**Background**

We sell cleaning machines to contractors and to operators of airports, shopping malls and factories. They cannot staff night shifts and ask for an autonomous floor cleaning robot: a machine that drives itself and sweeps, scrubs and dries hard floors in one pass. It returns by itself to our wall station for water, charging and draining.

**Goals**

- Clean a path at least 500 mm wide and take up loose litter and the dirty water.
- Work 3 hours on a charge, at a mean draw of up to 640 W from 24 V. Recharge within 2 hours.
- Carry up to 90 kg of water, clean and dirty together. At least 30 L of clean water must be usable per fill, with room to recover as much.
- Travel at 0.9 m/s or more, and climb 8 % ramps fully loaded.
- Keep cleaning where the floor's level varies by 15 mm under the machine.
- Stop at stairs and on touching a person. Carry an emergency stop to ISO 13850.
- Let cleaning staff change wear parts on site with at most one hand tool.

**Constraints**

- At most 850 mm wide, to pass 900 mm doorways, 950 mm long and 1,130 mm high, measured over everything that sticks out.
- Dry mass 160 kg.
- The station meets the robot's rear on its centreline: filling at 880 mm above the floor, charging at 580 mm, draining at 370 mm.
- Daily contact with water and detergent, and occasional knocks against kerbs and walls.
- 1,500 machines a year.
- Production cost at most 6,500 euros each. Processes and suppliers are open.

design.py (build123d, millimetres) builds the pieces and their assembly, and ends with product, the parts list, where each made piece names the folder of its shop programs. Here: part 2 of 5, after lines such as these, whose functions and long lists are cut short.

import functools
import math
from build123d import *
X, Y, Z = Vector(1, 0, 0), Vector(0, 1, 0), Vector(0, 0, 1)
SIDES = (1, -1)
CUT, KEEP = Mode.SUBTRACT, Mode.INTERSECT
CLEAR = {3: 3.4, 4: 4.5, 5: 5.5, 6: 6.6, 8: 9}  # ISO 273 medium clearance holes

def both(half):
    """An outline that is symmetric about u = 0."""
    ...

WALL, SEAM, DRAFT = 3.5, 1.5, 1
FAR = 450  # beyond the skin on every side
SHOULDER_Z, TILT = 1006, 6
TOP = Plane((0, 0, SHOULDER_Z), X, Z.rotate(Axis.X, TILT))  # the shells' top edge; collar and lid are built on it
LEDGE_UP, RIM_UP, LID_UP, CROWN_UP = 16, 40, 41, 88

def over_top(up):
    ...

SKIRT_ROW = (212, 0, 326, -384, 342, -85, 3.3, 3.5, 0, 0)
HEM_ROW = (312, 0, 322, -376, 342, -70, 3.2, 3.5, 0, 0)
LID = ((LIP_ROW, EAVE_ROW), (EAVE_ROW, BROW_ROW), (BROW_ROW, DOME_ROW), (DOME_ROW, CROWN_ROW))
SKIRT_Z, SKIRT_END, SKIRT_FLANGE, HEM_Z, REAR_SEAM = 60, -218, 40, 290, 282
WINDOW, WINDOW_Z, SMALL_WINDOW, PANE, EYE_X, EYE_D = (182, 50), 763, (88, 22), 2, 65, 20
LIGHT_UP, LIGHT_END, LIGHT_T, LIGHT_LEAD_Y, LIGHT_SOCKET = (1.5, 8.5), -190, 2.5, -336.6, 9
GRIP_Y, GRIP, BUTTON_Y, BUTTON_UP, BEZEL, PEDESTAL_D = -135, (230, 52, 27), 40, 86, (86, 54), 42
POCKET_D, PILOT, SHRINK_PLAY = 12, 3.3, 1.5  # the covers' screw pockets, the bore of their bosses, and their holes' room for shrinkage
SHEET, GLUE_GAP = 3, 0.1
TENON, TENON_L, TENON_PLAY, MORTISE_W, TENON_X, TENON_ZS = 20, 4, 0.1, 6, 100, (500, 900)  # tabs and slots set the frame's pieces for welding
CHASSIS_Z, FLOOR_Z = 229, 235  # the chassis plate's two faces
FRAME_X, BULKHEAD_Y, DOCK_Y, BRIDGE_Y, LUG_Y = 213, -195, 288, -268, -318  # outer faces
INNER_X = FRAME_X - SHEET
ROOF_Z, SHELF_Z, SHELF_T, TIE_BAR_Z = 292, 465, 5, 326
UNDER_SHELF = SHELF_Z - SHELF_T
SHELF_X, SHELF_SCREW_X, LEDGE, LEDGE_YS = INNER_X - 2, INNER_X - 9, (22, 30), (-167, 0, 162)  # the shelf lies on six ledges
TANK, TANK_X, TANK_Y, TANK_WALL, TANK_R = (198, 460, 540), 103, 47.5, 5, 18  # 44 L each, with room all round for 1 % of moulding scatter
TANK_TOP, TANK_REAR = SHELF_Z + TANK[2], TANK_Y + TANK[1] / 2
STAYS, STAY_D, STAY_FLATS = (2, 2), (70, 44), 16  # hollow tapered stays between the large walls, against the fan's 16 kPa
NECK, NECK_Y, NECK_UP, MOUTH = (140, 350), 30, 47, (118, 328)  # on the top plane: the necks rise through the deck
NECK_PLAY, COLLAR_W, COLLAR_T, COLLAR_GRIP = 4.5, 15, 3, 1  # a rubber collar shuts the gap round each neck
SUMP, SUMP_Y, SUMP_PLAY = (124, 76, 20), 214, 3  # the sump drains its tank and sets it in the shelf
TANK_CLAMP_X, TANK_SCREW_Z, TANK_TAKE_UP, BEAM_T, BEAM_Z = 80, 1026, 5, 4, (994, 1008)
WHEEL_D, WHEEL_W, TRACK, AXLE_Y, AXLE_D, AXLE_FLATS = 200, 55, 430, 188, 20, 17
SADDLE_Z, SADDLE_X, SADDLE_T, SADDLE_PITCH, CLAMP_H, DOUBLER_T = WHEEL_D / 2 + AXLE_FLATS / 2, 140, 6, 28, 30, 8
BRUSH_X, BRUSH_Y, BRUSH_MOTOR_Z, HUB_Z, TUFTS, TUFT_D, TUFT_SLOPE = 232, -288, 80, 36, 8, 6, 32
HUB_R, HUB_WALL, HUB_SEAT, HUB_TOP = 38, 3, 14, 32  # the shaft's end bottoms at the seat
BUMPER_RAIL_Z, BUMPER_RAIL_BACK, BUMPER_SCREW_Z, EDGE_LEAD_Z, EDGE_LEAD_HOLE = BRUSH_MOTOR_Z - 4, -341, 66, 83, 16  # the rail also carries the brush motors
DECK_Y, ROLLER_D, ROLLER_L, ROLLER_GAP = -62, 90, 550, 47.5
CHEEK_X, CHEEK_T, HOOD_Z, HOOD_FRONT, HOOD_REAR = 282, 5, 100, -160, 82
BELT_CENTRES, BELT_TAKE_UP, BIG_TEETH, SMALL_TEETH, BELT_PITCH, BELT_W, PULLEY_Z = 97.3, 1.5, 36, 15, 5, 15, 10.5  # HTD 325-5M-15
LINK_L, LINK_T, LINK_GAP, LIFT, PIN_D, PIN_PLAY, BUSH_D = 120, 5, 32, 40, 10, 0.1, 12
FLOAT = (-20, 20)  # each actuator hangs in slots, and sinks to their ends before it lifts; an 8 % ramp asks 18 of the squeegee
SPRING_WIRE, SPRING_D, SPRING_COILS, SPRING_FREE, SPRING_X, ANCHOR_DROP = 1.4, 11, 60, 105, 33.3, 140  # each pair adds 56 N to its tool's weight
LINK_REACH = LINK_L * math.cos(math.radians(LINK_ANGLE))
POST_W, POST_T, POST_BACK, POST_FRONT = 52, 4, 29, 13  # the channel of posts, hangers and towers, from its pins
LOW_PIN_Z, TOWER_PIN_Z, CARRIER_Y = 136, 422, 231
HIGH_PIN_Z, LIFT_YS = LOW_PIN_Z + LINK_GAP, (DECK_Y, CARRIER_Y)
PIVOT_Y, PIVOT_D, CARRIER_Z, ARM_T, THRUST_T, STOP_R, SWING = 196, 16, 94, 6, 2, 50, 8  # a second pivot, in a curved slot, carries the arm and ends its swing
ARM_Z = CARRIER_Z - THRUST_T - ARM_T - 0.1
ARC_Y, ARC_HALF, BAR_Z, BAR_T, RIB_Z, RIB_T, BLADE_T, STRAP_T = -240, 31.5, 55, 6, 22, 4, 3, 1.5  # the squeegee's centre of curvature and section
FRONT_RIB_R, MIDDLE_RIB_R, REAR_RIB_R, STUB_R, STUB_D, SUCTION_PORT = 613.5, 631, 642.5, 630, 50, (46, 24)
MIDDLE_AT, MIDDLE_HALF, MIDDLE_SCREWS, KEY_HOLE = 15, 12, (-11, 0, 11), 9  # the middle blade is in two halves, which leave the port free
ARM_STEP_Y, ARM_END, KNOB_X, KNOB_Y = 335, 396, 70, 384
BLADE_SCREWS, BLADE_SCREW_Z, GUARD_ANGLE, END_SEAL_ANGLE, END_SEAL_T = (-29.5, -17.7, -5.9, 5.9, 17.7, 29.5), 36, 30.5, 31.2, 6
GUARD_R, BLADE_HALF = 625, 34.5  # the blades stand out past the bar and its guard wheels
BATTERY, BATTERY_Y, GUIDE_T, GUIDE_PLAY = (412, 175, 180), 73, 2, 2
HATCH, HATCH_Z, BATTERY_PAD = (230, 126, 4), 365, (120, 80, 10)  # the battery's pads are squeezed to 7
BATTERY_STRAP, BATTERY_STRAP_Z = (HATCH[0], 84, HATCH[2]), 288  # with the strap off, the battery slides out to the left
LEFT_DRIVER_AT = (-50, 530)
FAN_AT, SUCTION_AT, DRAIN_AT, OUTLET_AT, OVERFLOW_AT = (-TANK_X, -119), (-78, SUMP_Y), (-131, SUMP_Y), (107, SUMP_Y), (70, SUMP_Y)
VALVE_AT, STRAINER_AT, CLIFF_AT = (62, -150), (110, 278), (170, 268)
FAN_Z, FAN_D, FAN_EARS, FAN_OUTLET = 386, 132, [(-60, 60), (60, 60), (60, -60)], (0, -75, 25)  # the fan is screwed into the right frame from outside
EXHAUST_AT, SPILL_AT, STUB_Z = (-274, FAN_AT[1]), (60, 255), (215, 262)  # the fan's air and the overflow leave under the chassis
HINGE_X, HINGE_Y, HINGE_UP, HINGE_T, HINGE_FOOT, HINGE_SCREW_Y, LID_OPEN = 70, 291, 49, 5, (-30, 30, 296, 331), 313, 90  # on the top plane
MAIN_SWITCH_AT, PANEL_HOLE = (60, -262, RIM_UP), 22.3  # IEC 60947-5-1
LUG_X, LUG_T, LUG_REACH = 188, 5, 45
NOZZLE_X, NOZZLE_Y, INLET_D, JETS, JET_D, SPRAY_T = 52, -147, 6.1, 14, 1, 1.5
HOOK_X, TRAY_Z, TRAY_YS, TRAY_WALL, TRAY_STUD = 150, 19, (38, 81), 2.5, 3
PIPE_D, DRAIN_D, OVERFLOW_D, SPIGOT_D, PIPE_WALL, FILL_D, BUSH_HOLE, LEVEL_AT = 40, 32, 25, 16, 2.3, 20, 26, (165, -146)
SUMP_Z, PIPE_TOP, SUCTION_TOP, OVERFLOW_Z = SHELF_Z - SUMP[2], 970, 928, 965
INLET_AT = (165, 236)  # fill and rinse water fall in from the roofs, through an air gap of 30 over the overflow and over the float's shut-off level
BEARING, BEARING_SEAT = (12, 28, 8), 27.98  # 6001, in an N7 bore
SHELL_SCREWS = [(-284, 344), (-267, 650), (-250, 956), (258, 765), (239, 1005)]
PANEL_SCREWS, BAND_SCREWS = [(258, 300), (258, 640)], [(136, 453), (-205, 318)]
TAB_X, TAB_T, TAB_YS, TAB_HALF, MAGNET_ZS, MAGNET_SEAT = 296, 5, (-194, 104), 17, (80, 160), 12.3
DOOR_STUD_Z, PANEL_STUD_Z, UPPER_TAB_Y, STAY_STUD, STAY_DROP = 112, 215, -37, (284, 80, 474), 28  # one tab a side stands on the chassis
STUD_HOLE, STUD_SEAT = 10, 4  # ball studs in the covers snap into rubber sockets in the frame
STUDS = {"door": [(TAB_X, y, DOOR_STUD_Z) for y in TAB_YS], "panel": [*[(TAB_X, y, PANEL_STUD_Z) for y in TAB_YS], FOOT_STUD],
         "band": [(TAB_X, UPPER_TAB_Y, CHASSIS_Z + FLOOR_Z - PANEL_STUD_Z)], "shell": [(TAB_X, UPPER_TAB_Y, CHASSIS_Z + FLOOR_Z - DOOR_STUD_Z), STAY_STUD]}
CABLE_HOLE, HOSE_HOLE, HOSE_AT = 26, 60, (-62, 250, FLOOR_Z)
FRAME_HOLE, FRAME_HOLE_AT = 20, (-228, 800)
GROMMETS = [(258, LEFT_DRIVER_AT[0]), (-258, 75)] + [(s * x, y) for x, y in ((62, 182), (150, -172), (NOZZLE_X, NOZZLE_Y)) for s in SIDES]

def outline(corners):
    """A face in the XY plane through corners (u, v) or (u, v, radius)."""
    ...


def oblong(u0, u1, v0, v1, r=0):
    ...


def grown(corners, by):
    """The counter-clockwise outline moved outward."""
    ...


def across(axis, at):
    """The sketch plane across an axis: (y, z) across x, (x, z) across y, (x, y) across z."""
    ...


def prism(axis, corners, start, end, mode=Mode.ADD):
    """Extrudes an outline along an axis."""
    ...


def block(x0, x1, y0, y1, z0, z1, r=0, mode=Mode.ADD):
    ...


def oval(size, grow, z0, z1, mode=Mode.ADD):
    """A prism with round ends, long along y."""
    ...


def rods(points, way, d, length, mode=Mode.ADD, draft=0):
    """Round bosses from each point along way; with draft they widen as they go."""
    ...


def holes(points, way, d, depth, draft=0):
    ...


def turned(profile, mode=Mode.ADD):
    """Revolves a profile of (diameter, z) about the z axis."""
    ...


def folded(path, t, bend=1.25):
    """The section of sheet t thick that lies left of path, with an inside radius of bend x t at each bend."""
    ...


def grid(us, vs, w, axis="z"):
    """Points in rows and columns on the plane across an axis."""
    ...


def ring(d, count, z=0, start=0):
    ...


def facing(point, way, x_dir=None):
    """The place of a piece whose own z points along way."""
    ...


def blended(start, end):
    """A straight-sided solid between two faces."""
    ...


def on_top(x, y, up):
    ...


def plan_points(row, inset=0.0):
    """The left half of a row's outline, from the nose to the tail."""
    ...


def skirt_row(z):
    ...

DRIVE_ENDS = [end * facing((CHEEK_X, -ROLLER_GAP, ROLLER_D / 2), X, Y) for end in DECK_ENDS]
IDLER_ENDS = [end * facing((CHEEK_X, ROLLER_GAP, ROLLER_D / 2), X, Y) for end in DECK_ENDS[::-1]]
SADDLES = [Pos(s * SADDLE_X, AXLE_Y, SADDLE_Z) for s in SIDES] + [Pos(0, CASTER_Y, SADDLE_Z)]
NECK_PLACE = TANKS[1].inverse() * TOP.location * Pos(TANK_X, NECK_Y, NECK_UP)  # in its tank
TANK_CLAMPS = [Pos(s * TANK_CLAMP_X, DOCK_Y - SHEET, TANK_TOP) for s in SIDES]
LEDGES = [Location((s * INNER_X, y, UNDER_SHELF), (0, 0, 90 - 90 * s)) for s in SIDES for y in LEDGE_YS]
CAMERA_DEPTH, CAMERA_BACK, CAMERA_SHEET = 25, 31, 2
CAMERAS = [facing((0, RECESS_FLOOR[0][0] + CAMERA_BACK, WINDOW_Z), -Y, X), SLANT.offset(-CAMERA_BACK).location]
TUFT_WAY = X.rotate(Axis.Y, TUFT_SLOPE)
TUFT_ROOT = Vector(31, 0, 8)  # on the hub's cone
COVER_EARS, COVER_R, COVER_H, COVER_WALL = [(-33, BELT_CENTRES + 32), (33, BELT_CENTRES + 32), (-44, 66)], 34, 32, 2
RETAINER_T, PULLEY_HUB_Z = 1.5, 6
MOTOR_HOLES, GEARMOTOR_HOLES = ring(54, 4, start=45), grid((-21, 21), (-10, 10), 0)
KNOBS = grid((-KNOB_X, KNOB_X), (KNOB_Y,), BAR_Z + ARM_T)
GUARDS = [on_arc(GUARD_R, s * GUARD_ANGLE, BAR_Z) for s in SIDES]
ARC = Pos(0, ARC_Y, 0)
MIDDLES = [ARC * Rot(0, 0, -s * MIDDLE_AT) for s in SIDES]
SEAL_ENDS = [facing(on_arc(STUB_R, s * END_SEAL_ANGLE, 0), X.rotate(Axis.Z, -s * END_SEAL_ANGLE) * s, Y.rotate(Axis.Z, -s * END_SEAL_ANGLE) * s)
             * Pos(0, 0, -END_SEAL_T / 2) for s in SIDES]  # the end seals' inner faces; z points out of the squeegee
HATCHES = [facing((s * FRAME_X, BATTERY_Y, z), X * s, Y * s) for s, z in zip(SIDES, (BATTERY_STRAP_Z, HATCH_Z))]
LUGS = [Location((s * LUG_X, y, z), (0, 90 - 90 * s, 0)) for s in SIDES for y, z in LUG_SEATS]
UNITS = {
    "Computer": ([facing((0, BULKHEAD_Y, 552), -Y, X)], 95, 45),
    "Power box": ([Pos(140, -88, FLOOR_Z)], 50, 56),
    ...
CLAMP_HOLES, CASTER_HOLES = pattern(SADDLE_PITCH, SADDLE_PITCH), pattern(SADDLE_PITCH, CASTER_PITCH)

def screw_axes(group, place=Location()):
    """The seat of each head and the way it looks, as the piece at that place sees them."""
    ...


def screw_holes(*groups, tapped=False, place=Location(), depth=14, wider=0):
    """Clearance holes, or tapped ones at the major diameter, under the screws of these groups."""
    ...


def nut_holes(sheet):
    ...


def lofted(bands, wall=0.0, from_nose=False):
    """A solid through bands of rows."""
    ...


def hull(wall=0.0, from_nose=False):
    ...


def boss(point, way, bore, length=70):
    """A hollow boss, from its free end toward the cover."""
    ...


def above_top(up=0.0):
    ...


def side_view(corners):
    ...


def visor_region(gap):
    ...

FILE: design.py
def make_visor(drilled=True):
    """The dark visor, in one with the shoulder and the deck under the lid."""
    with BuildPart() as visor:
        add(((hull() & visor_region(SEAM / 2)) - hull(WALL)).transform_shape(TOP.forward_transform))
        rods([(0, BUTTON_Y, BUTTON_UP)], -Z, PEDESTAL_D, BUTTON_UP - RIM_UP, draft=3)
        holes([(0, BUTTON_Y, BUTTON_UP - WALL)], -Z, PEDESTAL_D - 2 * WALL, BUTTON_UP - RIM_UP, draft=3)
        holes([(0, BUTTON_Y, BUTTON_UP)], -Z, PANEL_HOLE, WALL)
        holes([Vector(MAIN_SWITCH_AT) + Z], -Z, PANEL_HOLE, 2 * WALL)
        with BuildSketch(Plane.XY.offset(RIM_UP + 1)), Locations((0, NECK_Y)), GridLocations(2 * TANK_X, 0, 2, 1):  # round the tanks' necks
            SlotOverall(NECK[1] + 2 * NECK_PLAY, NECK[0] + 2 * NECK_PLAY, rotation=90)
        extrude(amount=-10, mode=CUT)
        for s in SIDES:  # the hinges stand on the frame
            prism("z", [(x + s * HINGE_X, y, r) for x, y, r in grown(oblong(*HINGE_FOOT, 4), 1)], 0, LEDGE_UP + 1, CUT)
        screw_holes("collar", "ledge", place=TOP.location, wider=SHRINK_PLAY)
        if drilled:
            holes([(0, LIGHT_LEAD_Y - 2, sum(LIGHT_UP) / 2)], Y, 5.5, 10)  # for the light strip's socket
    return visor.part


def make_light_strip():
    with BuildPart() as strip:
        add(hull(-LIGHT_T))
        add(above_top(LIGHT_UP[0]) - above_top(LIGHT_UP[1]), mode=KEEP)
        block(-FAR, FAR, -FAR, LIGHT_END, 0, 1200, mode=KEEP)
        add(hull(), mode=CUT)
        rods([on_top(0, LIGHT_LEAD_Y - 1.2, sum(LIGHT_UP) / 2)], TOP.y_dir, 5, LIGHT_SOCKET + 1.2)
    return strip.part


def hinge_ways():
    return [Pos(s * HINGE_X, 0) * Solid.extrude(across("y", 262) * outline(both([(27, 0), (23, HINGE_UP + 3.5, 2)])), Y * 40) for s in SIDES]


def lid_body(wall=0.0):
    width, length, depth = GRIP
    floor = oblong(-width / 2, width / 2, GRIP_Y - length / 2, GRIP_Y + length / 2, 18)
    with BuildPart() as body:
        add(lofted(LID, wall))
        add(blended(Pos(0, 0, CROWN_UP - depth - wall) * outline(grown(floor, 0.7 * wall - 5)),
                    Pos(0, 0, CROWN_UP + depth - wall) * outline(grown(floor, 0.7 * wall + 5))), mode=CUT)
    return body.part


def make_lid():
    with BuildPart() as lid:
        add(lid_body())
        add(lid_body(WALL) - [boss(p - way * HINGE_T, -way, PILOT) for p, way in screw_axes("lid", TOP.location)], mode=CUT)
        holes([(0, BUTTON_Y, CROWN_UP + 1)], -Z, BEZEL[1] + 6.2, 10)
        rods([(0, GRIP_Y - 58, CROWN_UP + 1)], -Z, 16, 2, draft=45)  # round pad, where the sprue is cut off
        add(hinge_ways(), mode=CUT)
        screw_holes("lid handle", place=TOP.location, depth=WALL + 1, wider=0.5)
    return lid.part


BEZEL_PROFILE = [(BEZEL[1], -4), (BEZEL[1] + 5, -4), (BEZEL[1] + 6, -3.5), (BEZEL[1] + 6, 0), (BEZEL[0], 0), (BEZEL[0], 2), (BEZEL[0] - 4, 4), (BEZEL[1], 4)]


def make_button_ring():
    with BuildPart() as bezel:
        turned(BEZEL_PROFILE)
    return bezel.part


def pane(size):
    with BuildPart() as window:
        with BuildSketch():
            SlotOverall(*size)
        extrude(amount=PANE)
    return window.part


def make_upper_window():
    with BuildPart() as window:
        with BuildSketch():
            SlotOverall(*WINDOW)
            SlotOverall(*[size + 2 * SEAM for size in SMALL_WINDOW], mode=CUT)
            with GridLocations(2 * EYE_X, 0, 2, 1):
                Circle(EYE_D / 2 + SEAM, mode=CUT)
        extrude(amount=PANE)
    return window.part


def make_camera_window():
    return pane(SMALL_WINDOW)


def make_lower_window():
    return pane(SMALL_WINDOW)


# ---------------------------------------------------------------- frame
def top_z(y, up):
    return over_top(up) + y * math.tan(math.radians(TILT))


def mortise(axis, face, t, middle, z0, z1):
    """The slot for a tab of a sheet that stands across an axis, from face to face + t; the slot's side at that face sets the sheet."""
    thick = sorted((face - math.copysign(TENON_PLAY, t), face + math.copysign(max(MORTISE_W, abs(t) + 1), t)))
    long = (middle - TENON / 2 - TENON_PLAY, middle + TENON / 2 + TENON_PLAY)
    block(*((*thick, *long) if axis == "x" else (*long, *thick)), z0, z1, mode=CUT)


def channel_mortises(y, z0, z1):
    for s in SIDES:
        mortise("x", s * (POST_W / 2 + TENON_PLAY), -s * POST_T, y, z0, z1)


SADDLE_HALF, BRACKET_BACK, GUIDE_X = 68, 48, -28
SADDLE_BEND = 2.25  # in thicknesses: S355 plate takes a wider bend than the other sheets
GUIDE_Y, GUIDE_TOP = BATTERY[1] / 2 + GUIDE_PLAY + GUIDE_T, BATTERY[2] + GUIDE_PLAY + GUIDE_T


def make_chassis_plate():
    rim = plan_points(SKIRT_ROW, 12)
    with BuildPart() as plate:
        prism("z", both([*[(round(rim[k].X), round(rim[k].Y), 80) for k in (2, 4, 5, 6, 7, 8, 10, 14, 16, 17)], (205, DOCK_Y + 12, 40)]), CHASSIS_Z, FLOOR_Z)
        holes([(*p, FLOOR_Z) for p in GROMMETS], -Z, CABLE_HOLE, 6)
        holes([HOSE_AT], -Z, HOSE_HOLE, 6)
        for y in LIFT_YS:
            block(-22, 22, y - 16, y + 13, CHASSIS_Z, FLOOR_Z, 2, CUT)
            channel_mortises(y, CHASSIS_Z, FLOOR_Z)
            channel_mortises(y - LINK_REACH, CHASSIS_Z, FLOOR_Z)
        holes([(*EXHAUST_AT, FLOOR_Z)], -Z, PIPE_D + 0.2, 6)
        holes([(*SPILL_AT, FLOOR_Z)], -Z, OVERFLOW_D + 0.2, 6)
        holes([p.position for p in UNITS["Cliff sensor"][0]], -Z, 16, 6)
        for s in SIDES:
            for tab in (*[("y", p.position.Y + s * (SADDLE_HALF + 0.3), -s * SADDLE_T, p.position.X) for p in SADDLES],
                        *[("x", s * x, -s * TAB_T, y) for x, y, _ in STUDS["panel"] + STUDS["band"]], ("x", s * (BRUSH_X - BRACKET_BACK), s * POST_T, BRUSH_Y),
                        *[("y", BATTERY_Y + s * GUIDE_Y, -s * GUIDE_T, GUIDE_X + u) for u in (-TENON_X, TENON_X)],
                        ("y", BULKHEAD_Y, SHEET, s * TENON_X), ("y", DOCK_Y, -SHEET, s * TENON_X)):
                mortise(*tab, CHASSIS_Z, FLOOR_Z)
        screw_holes("skirt", "Power box", "Pump", "Cliff sensor", tapped=True)
    return plate.part


def make_side_frame():
    post, rear = BULKHEAD_Y - 8, DOCK_Y + 5
    with BuildPart() as frame:
        prism("x", [(post, FLOOR_Z), (rear, FLOOR_Z), (rear, 1030, 15), (-243, 978, 8), (-259, 964, 8), (BRIDGE_Y - 5, 865, 20), (-281, 620, 20),
                    (LUG_Y - 5, 365, 20), (LUG_Y - 5, ROOF_Z + SHEET), (post, ROOF_Z + SHEET)], INNER_X, FRAME_X)
        for window in ((-155, -47, 260, 410), (192, 245, 260, 420), (-150, 20, 596, 930), (50, 220, 525, 930)):
            prism("x", oblong(*window, 20), 0, FAR, CUT)
        holes([(0, FAN_AT[1], FAN_Z)], X, FAN_D + 4, FAR)
        prism("x", oblong(BATTERY_Y - BATTERY[1] / 2 - 5, BATTERY_Y + BATTERY[1] / 2 + 5, 0, FLOOR_Z + BATTERY[2] + 7, 16), 0, FAR, CUT)
        nut_holes("Side frame")
        for y0, y1, z0, z1 in (*[(y - TENON / 2, y + TENON / 2, UNDER_SHELF - SHELF_T, UNDER_SHELF) for y in LEDGE_YS],
                               (STAY_STUD[1] - TENON / 2, STAY_STUD[1] + TENON / 2, STAY_STUD[2] - STAY_DROP, STAY_STUD[2] - STAY_DROP + TAB_T),
                               *[(y, y + SHEET, z - TENON / 2, z + TENON / 2) for y in (BULKHEAD_Y, DOCK_Y - SHEET) for z in TENON_ZS]):
            prism("x", grown(oblong(y0, y1, z0, z1), TENON_PLAY), 0, FAR, CUT)
        holes([(0, *FRAME_HOLE_AT)], X, FRAME_HOLE, FAR)
        screw_holes("lugs")
    return frame.part


def tongued(half, shoulder, y):
    """Trims a cross wall to a narrow tongue above its shoulders, and gives it its tabs."""
    prism("y", both([(INNER_X, FLOOR_Z), (INNER_X, shoulder), (half, shoulder, 6), (half, 1100)]), -FAR, FAR, KEEP)
    for x in (-TENON_X, TENON_X):
        block(x - TENON / 2, x + TENON / 2, y, y + SHEET, FLOOR_Z - TENON_L, FLOOR_Z)
    for z in TENON_ZS:
        block(-FRAME_X, FRAME_X, y, y + SHEET, z - TENON / 2, z + TENON / 2)


def make_bulkhead():
    y = BULKHEAD_Y + SHEET
    with BuildPart() as wall:
        prism("x", folded([(y, FLOOR_Z), (y, top_z(y, RIM_UP - WALL)), (y - 40, top_z(y - 40, RIM_UP - WALL))], SHEET), -FAR, FAR)
        tongued(100, 975, BULKHEAD_Y)
        block(-BEAM_T / 2 - 0.4, BEAM_T / 2 + 0.4, BULKHEAD_Y, y, BEAM_Z[0], BEAM_Z[1] + 2, mode=CUT)
        prism("y", oblong(-150, 150, TIE_BAR_Z, 368, 10), BULKHEAD_Y, y, CUT)
        holes([p for p, _ in screw_axes("board")], Y, 4.2, 20)  # clinch standoffs
        nut_holes("Bulkhead")
    return wall.part


def make_dock_plate():
    y = DOCK_Y - SHEET
    with BuildPart() as wall:
        prism("x", folded([(y + 45, top_z(y + 45, LEDGE_UP - WALL)), (y, top_z(y, LEDGE_UP - WALL)), (y, FLOOR_Z)], SHEET), -FAR, FAR)
        tongued(120, 1015, y)
        for s in SIDES:
            for z0, z1 in ((325, 440), (500, 850)):
                prism("y", oblong(*sorted((s * 85, s * 172)), z0, z1, 20), y, DOCK_Y, CUT)
        with BuildSketch(across("y", DOCK_Y)):
            with Locations(STRAINER_AT):
                SlotOverall(50, 26)
            with Locations([(p.X, p.Z) for p, _ in screw_axes("tank clamps")]):
                SlotCenterToCenter(2 * TANK_TAKE_UP, CLEAR[5], rotation=90)
        extrude(amount=SHEET, mode=CUT)
        screw_holes("deck beam")
        nut_holes("Dock plate")
    return wall.part


def make_tank_shelf():
    nut_ys = [BAND_SCREWS[0][0], *[LEFT_DRIVER_AT[0] + s * UNITS["Motor driver"][1] for s in SIDES]]
    with BuildPart() as shelf:
        block(-SHELF_X, SHELF_X, BULKHEAD_Y + 9, DOCK_Y - 9, UNDER_SHELF, SHELF_Z, 6)
        block(FAN_AT[0] - 56, FAN_AT[0] + 36, FAN_AT[1] - 32, FAN_AT[1] + 32, UNDER_SHELF, SHELF_Z, 12, CUT)  # passes the fan's elbow
        with BuildSketch(Plane.XY.offset(UNDER_SHELF)), Locations((0, SUMP_Y)), GridLocations(2 * TANK_X, 0, 2, 1):
            RectangleRounded(SUMP[0] + 2 * SUMP_PLAY, SUMP[1] + 2 * SUMP_PLAY, TANK_R + SUMP_PLAY)
        extrude(amount=SHELF_T, mode=CUT)
        for s in SIDES:  # passes the weld nuts
            for y0, y1 in (*[(y - 9, y + 9) for y in nut_ys], (SHELL_SCREWS[-1][0] - 10, FAR)):
                block(*sorted((s * (INNER_X - 8), s * FAR)), y0, y1, 0, SHELF_Z, 3, CUT)
        screw_holes("shelf", wider=1)
        screw_holes("Water valve", tapped=True)
    return shelf.part


def make_shelf_ledge():
    with BuildPart() as ledge:
        prism("z", [(-LEDGE[0], -LEDGE[1] / 2, 4), (0, -LEDGE[1] / 2), (0, LEDGE[1] / 2), (-LEDGE[0], LEDGE[1] / 2, 4)], -SHELF_T, 0)
        block(0, SHEET, -TENON / 2, TENON / 2, -SHELF_T, 0)
        screw_holes("shelf", tapped=True, place=LEDGES[0])
    return ledge.part


def make_tank_clamp():
    """Is pushed down on a tank's roof, over its sump, and screwed fast through slots."""
    with BuildPart() as clamp:
        prism("x", folded([(-50, 0), (0, 0), (0, TANK_SCREW_Z + 9 - TANK_TOP)], SHELF_T), -30, 30)
        screw_holes("tank clamps", tapped=True, place=TANK_CLAMPS[0])
    return clamp.part


def make_deck_beam():
    """Carries the deck, the stop button and the lid's buffer between the tanks."""
    nose, tail, deck = BULKHEAD_Y - 6, DOCK_Y - SHEET, RIM_UP - WALL
    button, low, high = on_top(0, BUTTON_Y, deck).Y, TANK_SCREW_Z - 12, TANK_SCREW_Z + 12
    under_deck = [(y, top_z(y, deck)) for y in (235, button + 15, button - 15, nose + 16)]
    with BuildPart() as beam:
        prism("z", folded([(BEAM_T / 2, nose), (BEAM_T / 2, tail), (-41, tail)], BEAM_T), BEAM_Z[0], 1100)
        prism("x", [(nose, BEAM_Z[0], 2), (240, BEAM_Z[0], 10), (262, low, 10), (FAR, low), (FAR, high), (255, high, 10), *under_deck[:2],
                    (button + 15, low, 8), (button - 15, low, 8), *under_deck[2:], (nose + 16, BEAM_Z[1], 2), (nose, BEAM_Z[1], 2)], -FAR, FAR, KEEP)
        screw_holes("deck beam", tapped=True)
    return beam.part


EXHAUST_STUB, OVERFLOW_STUB = [(d, 2, STUB_Z[1] - STUB_Z[0]) for d in (PIPE_D, OVERFLOW_D)]


def make_exhaust_stub():
    return tube(*EXHAUST_STUB)


def make_overflow_stub():
    return tube(*OVERFLOW_STUB)


SLOT_POST_X, SLOT_POST, SLOT_RIB_Y = 75, (66, 36), -218  # the posts and ribs in the scanner's slot stand in its blind sector


def make_slot_post():
    half, depth = SLOT_POST[0] / 2, SLOT_POST[1]
    with BuildPart() as post:
        prism("z", folded([(-half, 0), (-half, -depth), (half, -depth), (half, 0)], SHEET), FLOOR_Z, ROOF_Z)
    return post.part


def make_slot_rib():
    root = SLOT_POST_X + SLOT_POST[0] / 2
    with BuildPart() as rib:
        prism("y", [(root, FLOOR_Z), (root + 16, FLOOR_Z), (FRAME_X + 12, ROOF_Z - 6, 3), (FRAME_X + 12, ROOF_Z), (root, ROOF_Z)], -SHEET / 2, SHEET / 2)
    return rib.part


def make_slot_roof():
    rim, post = plan_points(HEM_ROW, 7.5), BULKHEAD_Y - 8  # its rim backs the shells' hem
    with BuildPart() as roof:
        prism("z", both([*[(round(rim[k].X), round(rim[k].Y), 60) for k in range(2, 8)], (297, post, 4), (INNER_X - 1, post), (INNER_X - 1, BULKHEAD_Y)]),
              ROOF_Z, ROOF_Z + SHEET)
        holes([UNITS["Lidar"][0][0].position], -Z, 60, SHEET)
        holes([p for p, _ in screw_axes("skirt")], Z, 11, 70)  # for the driver
        for place in UNITS["Drop sensor"][0]:
            extrude(place * outline(oblong(-9, 9, -22, 5, 6)), amount=SHEET, dir=-Z, mode=CUT)
        nut_holes("Slot roof")
    return roof.part


def make_sensor_bridge():
    with BuildPart() as bridge:
        prism("y", both([(170, 635, 10), (INNER_X, 665), (INNER_X, 858)]), BRIDGE_Y, BRIDGE_Y + SHEET)
        prism("y", oblong(-170, 170, 690, 800, 20), -FAR, 0, CUT)
        nut_holes("Sensor bridge")
    return bridge.part


def make_shell_lug():
    with BuildPart() as lug:
        prism("z", folded([(-12, 0), (INNER_X - LUG_X, 0), (INNER_X - LUG_X, LUG_REACH + 12)], LUG_T), -14, 14)
        screw_holes("front shell", place=LUGS[0])
        screw_holes("lugs", tapped=True, place=LUGS[0])
    return lug.part


def make_camera_bracket():
    level, slanted = (Plane(place) for place in CAMERAS)
    knee = slanted.origin + slanted.y_dir * ((level.origin.Y - slanted.origin.Y) / slanted.y_dir.Y)
    toe, y = slanted.origin - slanted.y_dir * 14, BRIDGE_Y - CAMERA_SHEET
    with BuildPart() as bracket:
        prism("x", folded([(y, 835), (y, 800), (knee.Y, 800), (knee.Y, knee.Z), (toe.Y, toe.Z)], CAMERA_SHEET), -40, 40)
        holes([level.origin], Y, 18, CAMERA_SHEET)  # for the level camera's plug
        screw_holes("camera bracket", "cameras")
    return bracket.part


def make_saddle():
    height = CHASSIS_Z - SADDLE_Z
    with BuildPart() as saddle:
        prism("x", folded([(-SADDLE_HALF, height), (-SADDLE_HALF, 0), (SADDLE_HALF, 0), (SADDLE_HALF, height)], SADDLE_T, SADDLE_BEND), -42, 42)
        for y in (-SADDLE_HALF, SADDLE_HALF - SADDLE_T):
            block(-TENON / 2, TENON / 2, y, y + SADDLE_T, height, height + TENON_L)
        holes([(*p, 0) for p in CLAMP_HOLES + CASTER_HOLES], Z, CLEAR[8], SADDLE_T)
    return saddle.part


def make_saddle_doubler():
    with BuildPart() as plate:
        block(-42, 42, -42, 42, 0, DOUBLER_T, 5)
        holes([(*p, 0) for p in CLAMP_HOLES], Z, CLEAR[8], DOUBLER_T)
    return plate.part


CLAMP_L = 80
CLAMP_SECTION = both([(40, -CLAMP_H, 2), (40, -0.5, 2), (AXLE_D / 2 + 0.2, -0.5, 1), (AXLE_D / 2 + 0.2, -AXLE_FLATS, 2)])


def make_axle_clamp():
    with BuildPart() as clamp:
        prism("x", CLAMP_SECTION, -CLAMP_L / 2, CLAMP_L / 2)
        holes([(*p, 0) for p in CLAMP_HOLES], -Z, CLEAR[8], CLAMP_H)
    return clamp.part


def make_brush_bracket():
    """Hangs the bumper rail from the chassis beside a brush motor, edge on to a bump."""
    with BuildPart() as bracket:
        prism("x", both([(TENON / 2, BUMPER_RAIL_Z + 1), (TENON / 2, BRUSH_MOTOR_Z), (30, BRUSH_MOTOR_Z), (40, CHASSIS_Z), (TENON / 2, CHASSIS_Z), (TENON / 2, CHASSIS_Z + TENON_L)]),
              -BRACKET_BACK, POST_T - BRACKET_BACK)
    return bracket.part

def make_bumper_rail():
    """Backs the skirt behind the edge switch from door tab to door tab, and leads a bump into the frame."""
    half = plan_points(skirt_row(BRUSH_MOTOR_Z), WALL + 0.8)[:10]
    rim = [Vector(-p.X, p.Y) for p in half[:0:-1]] + half
    with BuildPart() as rail:
        with BuildSketch(Plane.XY.offset(BUMPER_RAIL_Z)):
            with BuildLine():
                for k in range(0, len(rim) - 1, 2):
                    ThreePointArc(*rim[k:k + 3])
                Line(rim[-1], rim[0])
            make_face()
        extrude(amount=POST_T)
        end = TAB_YS[0] - TAB_HALF
        prism("z", both([(172, BUMPER_RAIL_BACK, 24), (172, -250, 6), (280, -250, 8), (280, end, 4), (FAR, end), (FAR, 0)]), 0, FLOOR_Z, CUT)
        for s in SIDES:
            block(s * BRUSH_X - 12.1, s * BRUSH_X + 12.1, BRUSH_Y - 12.1, 0, 0, FLOOR_Z, 12.1, CUT)  # the motor slides in from behind
            mortise("x", s * (BRUSH_X - BRACKET_BACK), s * POST_T, BRUSH_Y, 0, FLOOR_Z)
        for p, way in screw_axes("bumper"):  # tabs are bent down for the skirt's screws
            place, lean = facing(p - way * (WALL + 0.05), Z, Z.cross(way)), way.Z / math.hypot(way.X, way.Y)
            top, foot = BRUSH_MOTOR_Z - place.position.Z, SKIRT_Z - BUMPER_SCREW_Z
            extrude(place * outline(oblong(-14, 14, -10, 14, 1.5)), amount=top, dir=Z, mode=CUT)
            extrude(place * (across("x", 0) * outline(folded([(16, top), (top * lean, top), (foot * lean, foot)], POST_T))), amount=10, both=True)
        screw_holes("brush motors")
        screw_holes("bumper", tapped=True)
    return rail.part


def make_door_tab():
    with BuildPart() as tab:
        prism("x", both([(TAB_HALF, 62, 8), (TAB_HALF, CHASSIS_Z)]), -TAB_T / 2, TAB_T / 2)
        block(-TAB_T / 2, TAB_T / 2, -TENON / 2, TENON / 2, CHASSIS_Z, CHASSIS_Z + TENON_L)
        holes(grid((0,), (DOOR_STUD_Z, PANEL_STUD_Z), -TAB_T / 2, "x"), X, STUD_HOLE, TAB_T)
    return tab.part


def make_cover_stay():
    foot = FRAME_X - STAY_STUD[0]
    with BuildPart() as stay:
        prism("y", folded([(foot, -STAY_DROP), (0, -STAY_DROP), (0, 13)], TAB_T), -15, 15)
        block(foot - SHEET, foot, -TENON / 2, TENON / 2, -STAY_DROP, TAB_T - STAY_DROP)
        holes([(0, 0, 0)], -X, STUD_HOLE, TAB_T)
    return stay.part


def make_battery_guide():
    with BuildPart() as guide:
        prism("x", folded([(GUIDE_Y, 0), (GUIDE_Y, GUIDE_TOP), (GUIDE_Y - 45, GUIDE_TOP)], GUIDE_T), -142, 142)
        for x in (-TENON_X, TENON_X):
            block(x - TENON / 2, x + TENON / 2, GUIDE_Y - GUIDE_T, GUIDE_Y, -TENON_L, 0)
    return guide.part


def make_battery_hatch():
    with BuildPart() as hatch:
        case(*HATCH, 8)
        screw_holes("hatches", place=HATCHES[1])
        screw_holes("Motor driver", tapped=True, place=HATCHES[1])
    return hatch.part


def make_battery_strap():
    with BuildPart() as strap:
        case(*BATTERY_STRAP, 8)
        screw_holes("hatches", place=HATCHES[0])
    return strap.part


def make_battery_pad():
    with BuildPart() as pad:
        case(*BATTERY_PAD, 0)
    return pad.part


# ---------------------------------------------------------------- lifts of deck and squeegee
def channel(z0, z1, pins, d=PIN_D, tenon=TENON_L):
    half = POST_W / 2
    with BuildPart() as post:
        prism("z", folded([(-half, POST_FRONT), (-half, -POST_BACK), (half, -POST_BACK), (half, POST_FRONT)], POST_T), z0, z1)
        for x in (-half, half - POST_T):
            block(x, x + POST_T, -TENON / 2, TENON / 2, z0 - tenon, z0)
        holes([(-half, 0, z) for z in pins], X, d, POST_W)
    return post.part


def make_link_post():
    return channel(HOOD_Z - LOW_PIN_Z, LINK_GAP + 12, (0, LINK_GAP), tenon=SHEET)


def make_link_hanger():
    return channel(HIGH_PIN_Z + LIFT / 2 - CHASSIS_Z, LINK_GAP + 12, (0, LINK_GAP))


def make_actuator_tower():
    half, pin = PIN_D / 2 + 0.2, (PIN_D - PIN_PLAY) / 2
    with BuildPart() as tower:
        add(channel(FLOOR_Z - TOWER_PIN_Z, FLOAT[1] + 13, (-ANCHOR_DROP,), 4))  # M4 for the springs' anchors
        prism("x", oblong(-half, half, FLOAT[0] - pin, FLOAT[1] + pin, half), -FAR, FAR, CUT)
    return tower.part


def make_lift_link():
    with BuildPart() as link:
        with BuildSketch(), Locations((LINK_L / 2, 0)):
            SlotCenterToCenter(LINK_L, 24)
            with GridLocations(LINK_L, 0, 2, 1):
                Circle(BUSH_D / 2, mode=CUT)
        extrude(amount=LINK_T / 2, both=True)
    return link.part


LINK_X = POST_W / 2 + 1.2 + LINK_T / 2
LINK_GRIP, TOWER_GRIP, CLIP_GROOVE = LINK_X + LINK_T / 2 + 0.3, POST_W / 2 + 0.4, (8, 1.1)  # DIN 6799 groove
LINK_GROOVES, TOWER_GROOVES = [(LINK_GRIP, CLIP_GROOVE[1])], [(TOWER_GRIP, CLIP_GROOVE[1]), (SPRING_X - 0.9, 1.8)]  # the outer ones take the springs' hooks
HOOK_R = (CLIP_GROOVE[0] + SPRING_WIRE) / 2 + 0.1
SPRING_FITTED = ANCHOR_DROP + 2 * HOOK_R


def pin_profile(grooves):
    d, root, end = PIN_D - PIN_PLAY, CLIP_GROOVE[0], sum(grooves[-1]) + 3
    half = [corner for z, width in grooves for corner in ((d, z), (root, z), (root, z + width), (d, z + width))] + [(d, end - 0.5), (d - 1, end), (0, end)]
    return [(a, -z) for a, z in half[::-1]] + half


def revolved(profile):
    with BuildPart() as piece:
        turned(profile)
    return piece.part


def make_link_pin():
    return revolved(pin_profile(LINK_GROOVES))


def make_tower_pin():
    return revolved(pin_profile(TOWER_GROOVES))


def make_float_spring():
    return tube(SPRING_D, SPRING_WIRE, SPRING_FITTED)


# ---------------------------------------------------------------- scrub deck
def make_deck_hood():
    with BuildPart() as hood:
        prism("x", folded([(HOOD_REAR, 76), (HOOD_REAR, HOOD_Z), (HOOD_FRONT, HOOD_Z), (HOOD_FRONT, 30)], SHEET), CHEEK_T - CHEEK_X, CHEEK_X - CHEEK_T)
        holes(grid((-NOZZLE_X, NOZZLE_X), (NOZZLE_Y,), HOOD_Z), -Z, INLET_D, SHEET)
        channel_mortises(DECK_Y, HOOD_Z - SHEET, HOOD_Z)
        nut_holes("Deck hood")
    return hood.part


HOSE_TAIL, HOSE_TAIL_Z = (6, 1, 19), HOOD_Z - SHEET  # takes a 6 mm push-in fitting


def make_hose_tail():
    return tube(*HOSE_TAIL)


def make_spray_channel():
    """Shuts the hood's front corner into a duct, which wets the front roller from end to end. The cheeks cap it; its seams are welded tight."""
    with BuildPart() as duct:
        prism("x", folded([(HOOD_FRONT + SHEET, 86), (NOZZLE_Y + 8, 86), (NOZZLE_Y + 8, HOOD_Z - SHEET)], SPRAY_T), CHEEK_T - CHEEK_X, CHEEK_X - CHEEK_T)
        holes([(ROLLER_L * ((k + 0.5) / JETS - 0.5), NOZZLE_Y - 2, 86) for k in range(JETS)], Z, JET_D, SPRAY_T)
    return duct.part


def make_deck_cheek():
    top = BELT_CENTRES + 40
    with BuildPart() as cheek:
        prism("z", [(-53, -32, 8), (48, -32, 4), (48, 47, 45), (114, 47, 4), (122, 38, 2), (146, 38, 2), (146, 75, 6), (42, 75, 6),
                    (42, top, 8), (-42, top, 8), (-53, 75, 10)], -CHEEK_T, 0)
        holes([(0, 0, 0)], -Z, 36.4, CHEEK_T)
        for p, r in [(Vector(), 15.5), *[(p, CLEAR[5] / 2) for p in MOTOR_HOLES]]:  # the motor slides to tension the belt
            block(p.X - r, p.X + r, *[BELT_CENTRES + p.Y - s * (r + BELT_TAKE_UP) for s in SIDES], -CHEEK_T, 0, r, CUT)
        screw_holes("bearing housings", "belt covers", "idler plates", tapped=True, place=DRIVE_ENDS[0])
    return cheek.part


def make_bearing_retainer():
    with BuildPart() as retainer:
        turned(oblong(24, 58, 4, 4 + RETAINER_T))
        screw_holes("bearing housings", place=DRIVE_ENDS[0])
    return retainer.part


def make_idler_plate():
    with BuildPart() as plate:
        block(-50, 50, -30, 74, 0, SHEET, 10)
        screw_holes("idler plates", "idler stubs", place=IDLER_ENDS[0])
    return plate.part


HOUSING_OUTSIDE = [(35, -20), (36, -19.5), (36, 0), (58, 0), (58, 3.5), (57, 4)]
HOUSING_BORE = [(BEARING[1] + 1, 4), (BEARING_SEAT, 3.5), (BEARING_SEAT, 4 - 2 * BEARING[2]), (24, 4 - 2 * BEARING[2]), (24, -19), (24.8, -20)]  # two 6001, and a 15 x 24 seal with its lead-in
SPINDLE_PROFILE = [(0, -50), (21, -50), (22, -49.5), (22, -21), (15, -21), (15, -14), (13.6, -12), (BEARING[0], -12), (BEARING[0], 27.5), (BEARING[0] - 1, 28), (0, 28)]
SPINDLE_FLAT, DOG_Z = (5, 10), -30  # the flat's distance from the axis, and where it starts
IDLER_Z, IDLER_SEAL = -17, (16, 28, 7)  # the idler bearing's inner face; DIN 3760
STUB_SEAT = BEARING[0] - 0.03  # the inner ring stands still: it slides on by hand, with retaining compound
STUB_PROFILE = [(6, IDLER_Z), (11, IDLER_Z), (STUB_SEAT, IDLER_Z + 0.5), (STUB_SEAT, IDLER_Z + BEARING[2]), (IDLER_SEAL[0], IDLER_Z + BEARING[2]), (IDLER_SEAL[0], -2), (14.4, 0), (6, 0)]
IDLER_OUTSIDE = [(20, -50), (22, -49), (22, -21), (35, -21), (36, -20.5), (36, -1)]
IDLER_BORE = [(BEARING[1] + 0.8, -1), (BEARING_SEAT, -2), (BEARING_SEAT, IDLER_Z), (22, IDLER_Z), (22, IDLER_Z - 1)]


def make_bearing_housing():
    with BuildPart() as housing:
        turned(HOUSING_OUTSIDE + HOUSING_BORE)
        screw_holes("bearing housings", place=DRIVE_ENDS[0])
    return housing.part


def make_roller_spindle():
    with BuildPart() as spindle:
        turned(SPINDLE_PROFILE)
        block(SPINDLE_FLAT[0], 10, -10, 10, SPINDLE_FLAT[1], 30, mode=CUT)
        holes([(-15, 0, DOG_Z)], X, 6, 30)
    return spindle.part


def make_idler_hub():
    """Stays on the idler plate with its bearing and seal; the roller slips over it as over the spindle."""
    with BuildPart() as hub:
        turned([(0, IDLER_OUTSIDE[0][1]), *IDLER_OUTSIDE, *IDLER_BORE, (0, IDLER_BORE[-1][1])])
        holes([(-15, 0, DOG_Z)], X, 6, 30)
    return hub.part


def make_idler_stub():
    return revolved(STUB_PROFILE)


def belt_cover_body(wall=0.0):
    r = COVER_R - wall
    return blended(*[Pos(0, 0, z) * outline(oblong(-a, a, -a, BELT_CENTRES + a, a)) for z, a in ((0, r), (COVER_H - wall, r - 0.6))])


def make_belt_cover():
    with BuildPart() as cover:
        add(belt_cover_body())
        rods([(*p, 0) for p in COVER_EARS], Z, 11, COVER_WALL)
        for u, v in COVER_EARS:
            with BuildSketch(), Locations(Location((u, v), math.degrees(math.atan2(min(v, BELT_CENTRES) - v, -u)))):
                Rectangle(16, 11, align=(Align.MIN, Align.CENTER))
            extrude(amount=COVER_WALL)
        add(belt_cover_body(COVER_WALL), mode=CUT)
        screw_holes("belt covers", place=DRIVE_ENDS[0], depth=COVER_WALL)
    return cover.part


def make_tray_hook():
    front = TRAY_YS[0] - 0.5
    with BuildPart() as hook:
        prism("x", [(front - 7, TRAY_Z - 7, 3), (HOOD_REAR + 12, TRAY_Z - 7, 8), (HOOD_REAR + 12, 92, 4), (HOOD_REAR, 92), (HOOD_REAR, TRAY_Z, 1.5), (front, TRAY_Z, 1.5),
                    (front, TRAY_Z + 6, 2), (front - 7, TRAY_Z + 6, 2)], -SHEET / 2, SHEET / 2)
    return hook.part


TRAY_MIDDLE = [sum(TRAY_YS) / 2]
TRAY_RIM = [(TRAY_YS[0] - 20, 38), (TRAY_YS[0] + 6, 38), (TRAY_YS[1] - 10, 72), (TRAY_YS[1] + 20, 72)]


def tray_body(wall=0.0):
    with BuildPart() as body:
        with BuildSketch(Plane.XY.offset(80)), Locations((0, sum(TRAY_YS) / 2)):
            RectangleRounded(ROLLER_L - 2 * wall, TRAY_YS[1] - TRAY_YS[0] - 2 * wall, 9 - wall)
        extrude(amount=TRAY_Z + wall - 80, taper=1.5)
        fillet(body.edges().group_by(Axis.Z)[0], 4 - wall)
    return body.part


def over_tray(lower=0.0):
    return side_view([*[(y, z - lower) for y, z in TRAY_RIM], (TRAY_RIM[-1][0], 100), (TRAY_RIM[0][0], 100)])


def make_litter_tray():
    with BuildPart() as tray:
        add(tray_body())
        add([tray_body(TRAY_WALL), over_tray()], mode=CUT)
        holes(grid(range(-220, 221, 40), TRAY_MIDDLE, TRAY_Z), Z, 3, TRAY_WALL)  # drains
        rods(grid((5 - HOOK_X, 0, HOOK_X - 5), TRAY_MIDDLE, TRAY_Z - TRAY_STUD), Z, 3.5, TRAY_STUD, draft=3)  # keep it between the hooks; the middle one is the gate
    return tray.part


# ---------------------------------------------------------------- side brushes
TUFT_L, TUFT_DEPTH, TUFT_BEND, SLEEVE_D = 130, 8, 110, 10  # a tuft is straight when free, and would end 20 under the floor: its own spring presses it down
SHAFT_D, SHAFT_PLAY, BORE_DRAFT = 10, 0.15, 0.17  # the bore widens upward by the draft on each side
TUFT_PLACES = [Rot(0, 0, 360 * (k + 0.5) / TUFTS) * facing(TUFT_ROOT, TUFT_WAY, Y) for k in range(TUFTS)]


def on_cone(r, up=0.0):
    """A corner (diameter, z) on the cone in which the tufts lie."""
    return 2 * r, TUFT_ROOT.Z + (TUFT_ROOT.X - r) * math.tan(math.radians(TUFT_SLOPE)) + up


def make_brush_hub():
    """A throw-away disc, moulded over its tufts. It slips on the shaft's flat, and a thumb screw holds it."""
    bore, half = SHAFT_D + SHAFT_PLAY, HUB_WALL / 2 / math.cos(math.radians(TUFT_SLOPE))
    neck, rim_z = bore / 2 + HUB_WALL, on_cone(HUB_R)[1]
    sleeve = revolved([(0, -TUFT_DEPTH - 5), (HUB_WALL - 1, -TUFT_DEPTH - 5), (SLEEVE_D, -TUFT_DEPTH - 0.5), (SLEEVE_D, 20), (0, 20)])
    with BuildPart() as hub:
        turned([(CLEAR[5], HUB_SEAT - HUB_WALL), (2 * neck - 0.4, HUB_SEAT - HUB_WALL), on_cone(neck, -half), on_cone(HUB_R + 2, -half), on_cone(HUB_R + 2, half), on_cone(neck, half),
                (2 * neck - 0.4, HUB_TOP), (bore + 2, HUB_TOP), (bore + 2 * BORE_DRAFT, HUB_TOP - 1), (bore, HUB_SEAT), (CLEAR[5], HUB_SEAT)])
        prism("y", [(bore / 2 - 1, HUB_SEAT), (bore / 2 + 0.5, HUB_SEAT), (bore / 2 + 0.5, HUB_TOP - 3), (bore / 2 - 1 + BORE_DRAFT, HUB_TOP - 3)], -4, 4)
        add([place * sleeve for place in TUFT_PLACES])
        turned([(0, rim_z - 20), (2 * HUB_R - 2, rim_z - 20), (2 * HUB_R, rim_z), (2 * HUB_R, rim_z + 1.3), (2 * HUB_R - 4, rim_z + 40), (0, rim_z + 40)], KEEP)
        add([place * Solid.make_cylinder(TUFT_D / 2, 40, Plane.XY.offset(-TUFT_DEPTH)) for place in TUFT_PLACES], mode=CUT)
    return hub.part


def make_bristle_tuft():
    slope = math.radians(TUFT_SLOPE)
    straight = (HUB_Z + TUFT_ROOT.Z - TUFT_D / 2 - TUFT_BEND * (1 - math.cos(slope))) / math.sin(slope)
    with BuildPart() as tuft:
        rods([(0, 0, -TUFT_DEPTH)], Z, TUFT_D, TUFT_DEPTH + straight)
        revolve(tuft.faces().sort_by(Axis.Z)[-1], Axis((0, TUFT_BEND, straight), -X), TUFT_SLOPE)
        extrude(tuft.faces().sort_by(Axis.Z)[-1], amount=TUFT_L - TUFT_DEPTH - straight - TUFT_BEND * slope)
    return tuft.part


# ---------------------------------------------------------------- squeegee
def sector(r0, r1, z0, z1, half=ARC_HALF, middle=0, mode=Mode.ADD):
    """A curved strip about the z axis, behind it."""
    return revolve(Rot(0, 0, 90 - middle - half) * (Plane.XZ * outline(oblong(r0, r1, z0, z1))), Axis.Z, 2 * half, mode=mode)


STRIPS = {  # inner radius, thickness, bottom, top, half angle, its screws, their hole, the angles of its notches
    "rear strap": (REAR_RIB_R + RIB_T + BLADE_T, STRAP_T, 27, 49, ARC_HALF - 1, "rear blade", CLEAR[4], ()),
    "rear blade": (REAR_RIB_R + RIB_T, BLADE_T, 0, BAR_Z, BLADE_HALF, "rear blade", CLEAR[4], ()),
    "rear rib": (REAR_RIB_R, RIB_T, RIB_Z, BAR_Z - BAR_T, ARC_HALF, "rear blade", 4, ()),
    "middle strap": (MIDDLE_RIB_R - BLADE_T - STRAP_T, STRAP_T, 27, 45, MIDDLE_HALF, "middle blade", CLEAR[4], ()),
    "middle blade": (MIDDLE_RIB_R - BLADE_T, BLADE_T, 0, BAR_Z - BAR_T - 4, MIDDLE_HALF, "middle blade", CLEAR[4], (-8, 0, 8)),
    "middle rib": (MIDDLE_RIB_R, SHEET, RIB_Z, BAR_Z - BAR_T, MIDDLE_HALF, "middle blade", 4, ()),
    "front rib": (FRONT_RIB_R, RIB_T, RIB_Z, BAR_Z - BAR_T, ARC_HALF, "front blade", 4, ()),
    "front blade": (FRONT_RIB_R - BLADE_T, BLADE_T, 0, BAR_Z - BAR_T - 4, BLADE_HALF, "front blade", CLEAR[4], range(-28, 29, 8)),
    "front strap": (FRONT_RIB_R - BLADE_T - STRAP_T, STRAP_T, 27, 45, ARC_HALF - 1, "front blade", CLEAR[4], ()),
}
NOTCH, BLADE_TIP, STUB_NOTCH = (6, 10), 18, 2.1  # the last is half the angle by which the rear blade passes under the stub's land


def strip(name):
    r, t, z0, z1, half, screws, hole, notches = STRIPS[name]
    with BuildPart() as piece:
        sector(r, r + t, z0, z1, half)
        for angle in notches:
            sector(r - 1, r + t + 1, -1, NOTCH[1], math.degrees(NOTCH[0] / 2 / r), angle, CUT)
        if z1 == BAR_Z:
            sector(r - 1, r + t + 1, BAR_Z - BAR_T, BAR_Z + 1, STUB_NOTCH, mode=CUT)
        if half > ARC_HALF:  # the ends slope to the floor
            u = r * math.radians(half - ARC_HALF) / 2
            add([Rot(0, 0, -s * (half + ARC_HALF) / 2) * Solid.extrude(across("y", r - 5) * outline([(s * u, BLADE_TIP), (s * 2 * u, BLADE_TIP), (s * 2 * u, z1), (-s * u, z1)]), Y * 15)
                 for s in SIDES], mode=CUT)
        screw_holes(screws, tapped=hole == 4, place=MIDDLES[0] if screws == "middle blade" else ARC)
        if name == "front rib":  # the middle blades' screws pass here; the front blade covers the holes
            for p, way in screw_axes("middle blade", ARC):
                holes([p], way, KEY_HOLE, 20)
    return piece.part


def make_rear_strap():
    return strip("rear strap")


def make_rear_blade():
    return strip("rear blade")


def make_rear_rib():
    return strip("rear rib")


def make_middle_strap():
    return strip("middle strap")


def make_middle_blade():
    return strip("middle blade")


def make_middle_rib():
    return strip("middle rib")


def make_front_rib():
    return strip("front rib")


def make_front_blade():
    return strip("front blade")


def make_front_strap():
    return strip("front strap")


SEAL_HALF = REAR_RIB_R - STUB_R  # half the room between the front and the rear rib


def make_end_seal():  # shuts the chambers, so that the air comes in by the notches
    with BuildPart() as seal:
        prism("z", both([(SEAL_HALF + RIB_T, 0), (SEAL_HALF + RIB_T, RIB_Z), (SEAL_HALF, RIB_Z), (SEAL_HALF, BAR_Z - BAR_T)]), 0, END_SEAL_T)
        screw_holes("end seals", place=SEAL_ENDS[0])
    return seal.part


def make_end_plate():  # backs an end seal; its top stays clear of the guard wheel's screw
    with BuildPart() as plate:
        block(0.04 - SEAL_HALF, SEAL_HALF - 0.04, RIB_Z, 42, -RIB_T, 0)
        screw_holes("end seals", tapped=True, place=SEAL_ENDS[0])
    return plate.part


def make_end_strap():
    with BuildPart() as strap:
        block(1 - SEAL_HALF, SEAL_HALF - 1, 27, 45, END_SEAL_T, END_SEAL_T + STRAP_T, 2)
        screw_holes("end seals", place=SEAL_ENDS[0])
    return strap.part


def make_squeegee_bar():
    with BuildPart() as bar:
        sector(FRONT_RIB_R - BLADE_T - STRAP_T, REAR_RIB_R + RIB_T, BAR_Z - BAR_T, BAR_Z)
        rods([(0, STUB_R, BAR_Z)], -Z, STUB_D + 6, BAR_T)
        with BuildSketch(Plane.XY.offset(BAR_Z)), Locations((0, STUB_R)):  # draws from both chambers, with the section of the standpipe
            SlotOverall(*SUCTION_PORT)
        extrude(amount=-BAR_T, mode=CUT)
        holes([p - Y * ARC_Y for p in KNOBS + GUARDS], -Z, 6, ARM_T + BAR_T)
    return bar.part


def tube(d, wall, length):
    return revolved(oblong(d - 2 * wall, d, 0, length))


SUCTION_STUB = (STUB_D, 1.5, 35)  # takes the 50 mm cuff of the suction hose


def make_suction_stub():
    return tube(*SUCTION_STUB)


def make_carrier_plate():
    with BuildPart() as plate:
        block(-34, 34, PIVOT_Y - 26, CARRIER_Y + POST_BACK + 8, CARRIER_Z, HOOD_Z, 10)
        channel_mortises(CARRIER_Y, CARRIER_Z, HOOD_Z)
        screw_holes("pivot")
    return plate.part


def make_swing_arm():
    with BuildPart() as arm:
        prism("x", folded([(PIVOT_Y - 40, ARM_Z), (ARM_STEP_Y, ARM_Z), (ARM_STEP_Y, BAR_Z), (FAR, BAR_Z)], ARM_T), -100, 100)
        prism("z", both([(24, PIVOT_Y - 28, 20), (87, 245, 20), (87, ARM_END, 8), (33, ARM_END, 4), (33, ARC_Y + STUB_R - 33, 28)]), 0, HOOD_Z, KEEP)
        holes([(0, PIVOT_Y, ARM_Z)], Z, PIVOT_D, ARM_T)
        for x in (-KNOB_X, KNOB_X):  # open to the rear: a squeegee that snags pulls off
            block(x - CLEAR[6] / 2, x + CLEAR[6] / 2, KNOB_Y - CLEAR[6] / 2, FAR, BAR_Z, BAR_Z + ARM_T, CLEAR[6] / 2, CUT)
        screw_holes("support forks", tapped=True)
        with BuildSketch(Plane.XY.offset(ARM_Z)):
            SlotArc(Edge.make_three_point_arc(*[Y.rotate(Axis.Z, a) * STOP_R + Y * PIVOT_Y for a in (0.25 - SWING, 0, SWING - 0.25)]), PIVOT_D + 0.4)
        extrude(amount=ARM_T, mode=CUT)
    return arm.part


PIVOT_PLAY = 0.5  # along the pivots: takes up the scatter of plate and washers
PIVOT_GRIP = ARM_T + 2 * THRUST_T + PIVOT_PLAY
PIVOT_PROFILE = [(8, -16), (38, -16), (38, -PIVOT_GRIP), (PIVOT_D - 0.08, -PIVOT_GRIP), (PIVOT_D - 0.08, -0.5), (PIVOT_D - 1.08, 0), (8, 0)]


def make_swing_pivot():
    return revolved(PIVOT_PROFILE)


# ---------------------------------------------------------------- tanks
def tank_body(wall=0.0):
    width, length, height = TANK
    with BuildPart() as body:
        with Locations((0, 0, height / 2)):
            Box(width - 2 * wall, length - 2 * wall, height - 2 * wall)
        fillet(body.edges(), TANK_R - wall)
        with BuildPart(mode=Mode.PRIVATE) as neck:
            oval(NECK, -wall, -100, -wall)
            fillet(neck.edges().group_by(Axis.Z)[-1], 7 - wall)
        with BuildPart(mode=Mode.PRIVATE) as sump:
            with BuildSketch(Plane.XY.offset(wall)), Locations((0, SUMP_Y - TANK_Y)):
                RectangleRounded(SUMP[0] - 2 * wall, SUMP[1] - 2 * wall, TANK_R - wall)
            extrude(amount=-SUMP[2], taper=3)
            fillet(sump.edges().group_by(Axis.Z)[0], 8 - wall)
        add([NECK_PLACE * neck.part, sump.part])
        fillet([edge for face in body.faces().filter_by(Plane.XY) for wire in face.inner_wires() for edge in wire.edges()], SUMP_PLAY + wall)
        slope = (STAY_D[0] - STAY_D[1]) / width
        stay = Solid.make_loft([Wire.make_polygon(ring((STAY_D[1] + 2 * (wall + slope * abs(x))) / math.cos(math.pi / STAY_FLATS), STAY_FLATS, x, 180 / STAY_FLATS)) for x in (-width, 0, width)], ruled=True)
        add([facing(p, X) * stay for p in STAY_PLACES], mode=CUT)
        fillet([edge for side in body.faces().filter_by(Plane.YZ) for wire in side.inner_wires() for edge in wire.edges()], 8 - wall)
    return body.part


STAY_PLACES = [p - Y * TANK[1] / 2 for p in grid(*[[size * k / (count + 1) for k in range(1, count + 1)] for size, count in zip(TANK[1:], STAYS)], 0, "x")]
TANK_PORTS = {  # by side: where, which way, and how wide
    s: [*[((s * x, y, TANK_TOP), -Z, BUSH_HOLE) for x, y in (INLET_AT, LEVEL_AT)], *[((*at, z), Z, d) for at, z, d in pipes]]
    for s, pipes in ((1, [(OUTLET_AT, SUMP_Z, SPIGOT_D), (OVERFLOW_AT, SUMP_Z, OVERFLOW_D)]),
                     (-1, [(FAN_AT, SHELF_Z, PIPE_D), (SUCTION_AT, SUMP_Z, PIPE_D), (DRAIN_AT, SUMP_Z, DRAIN_D)]))}
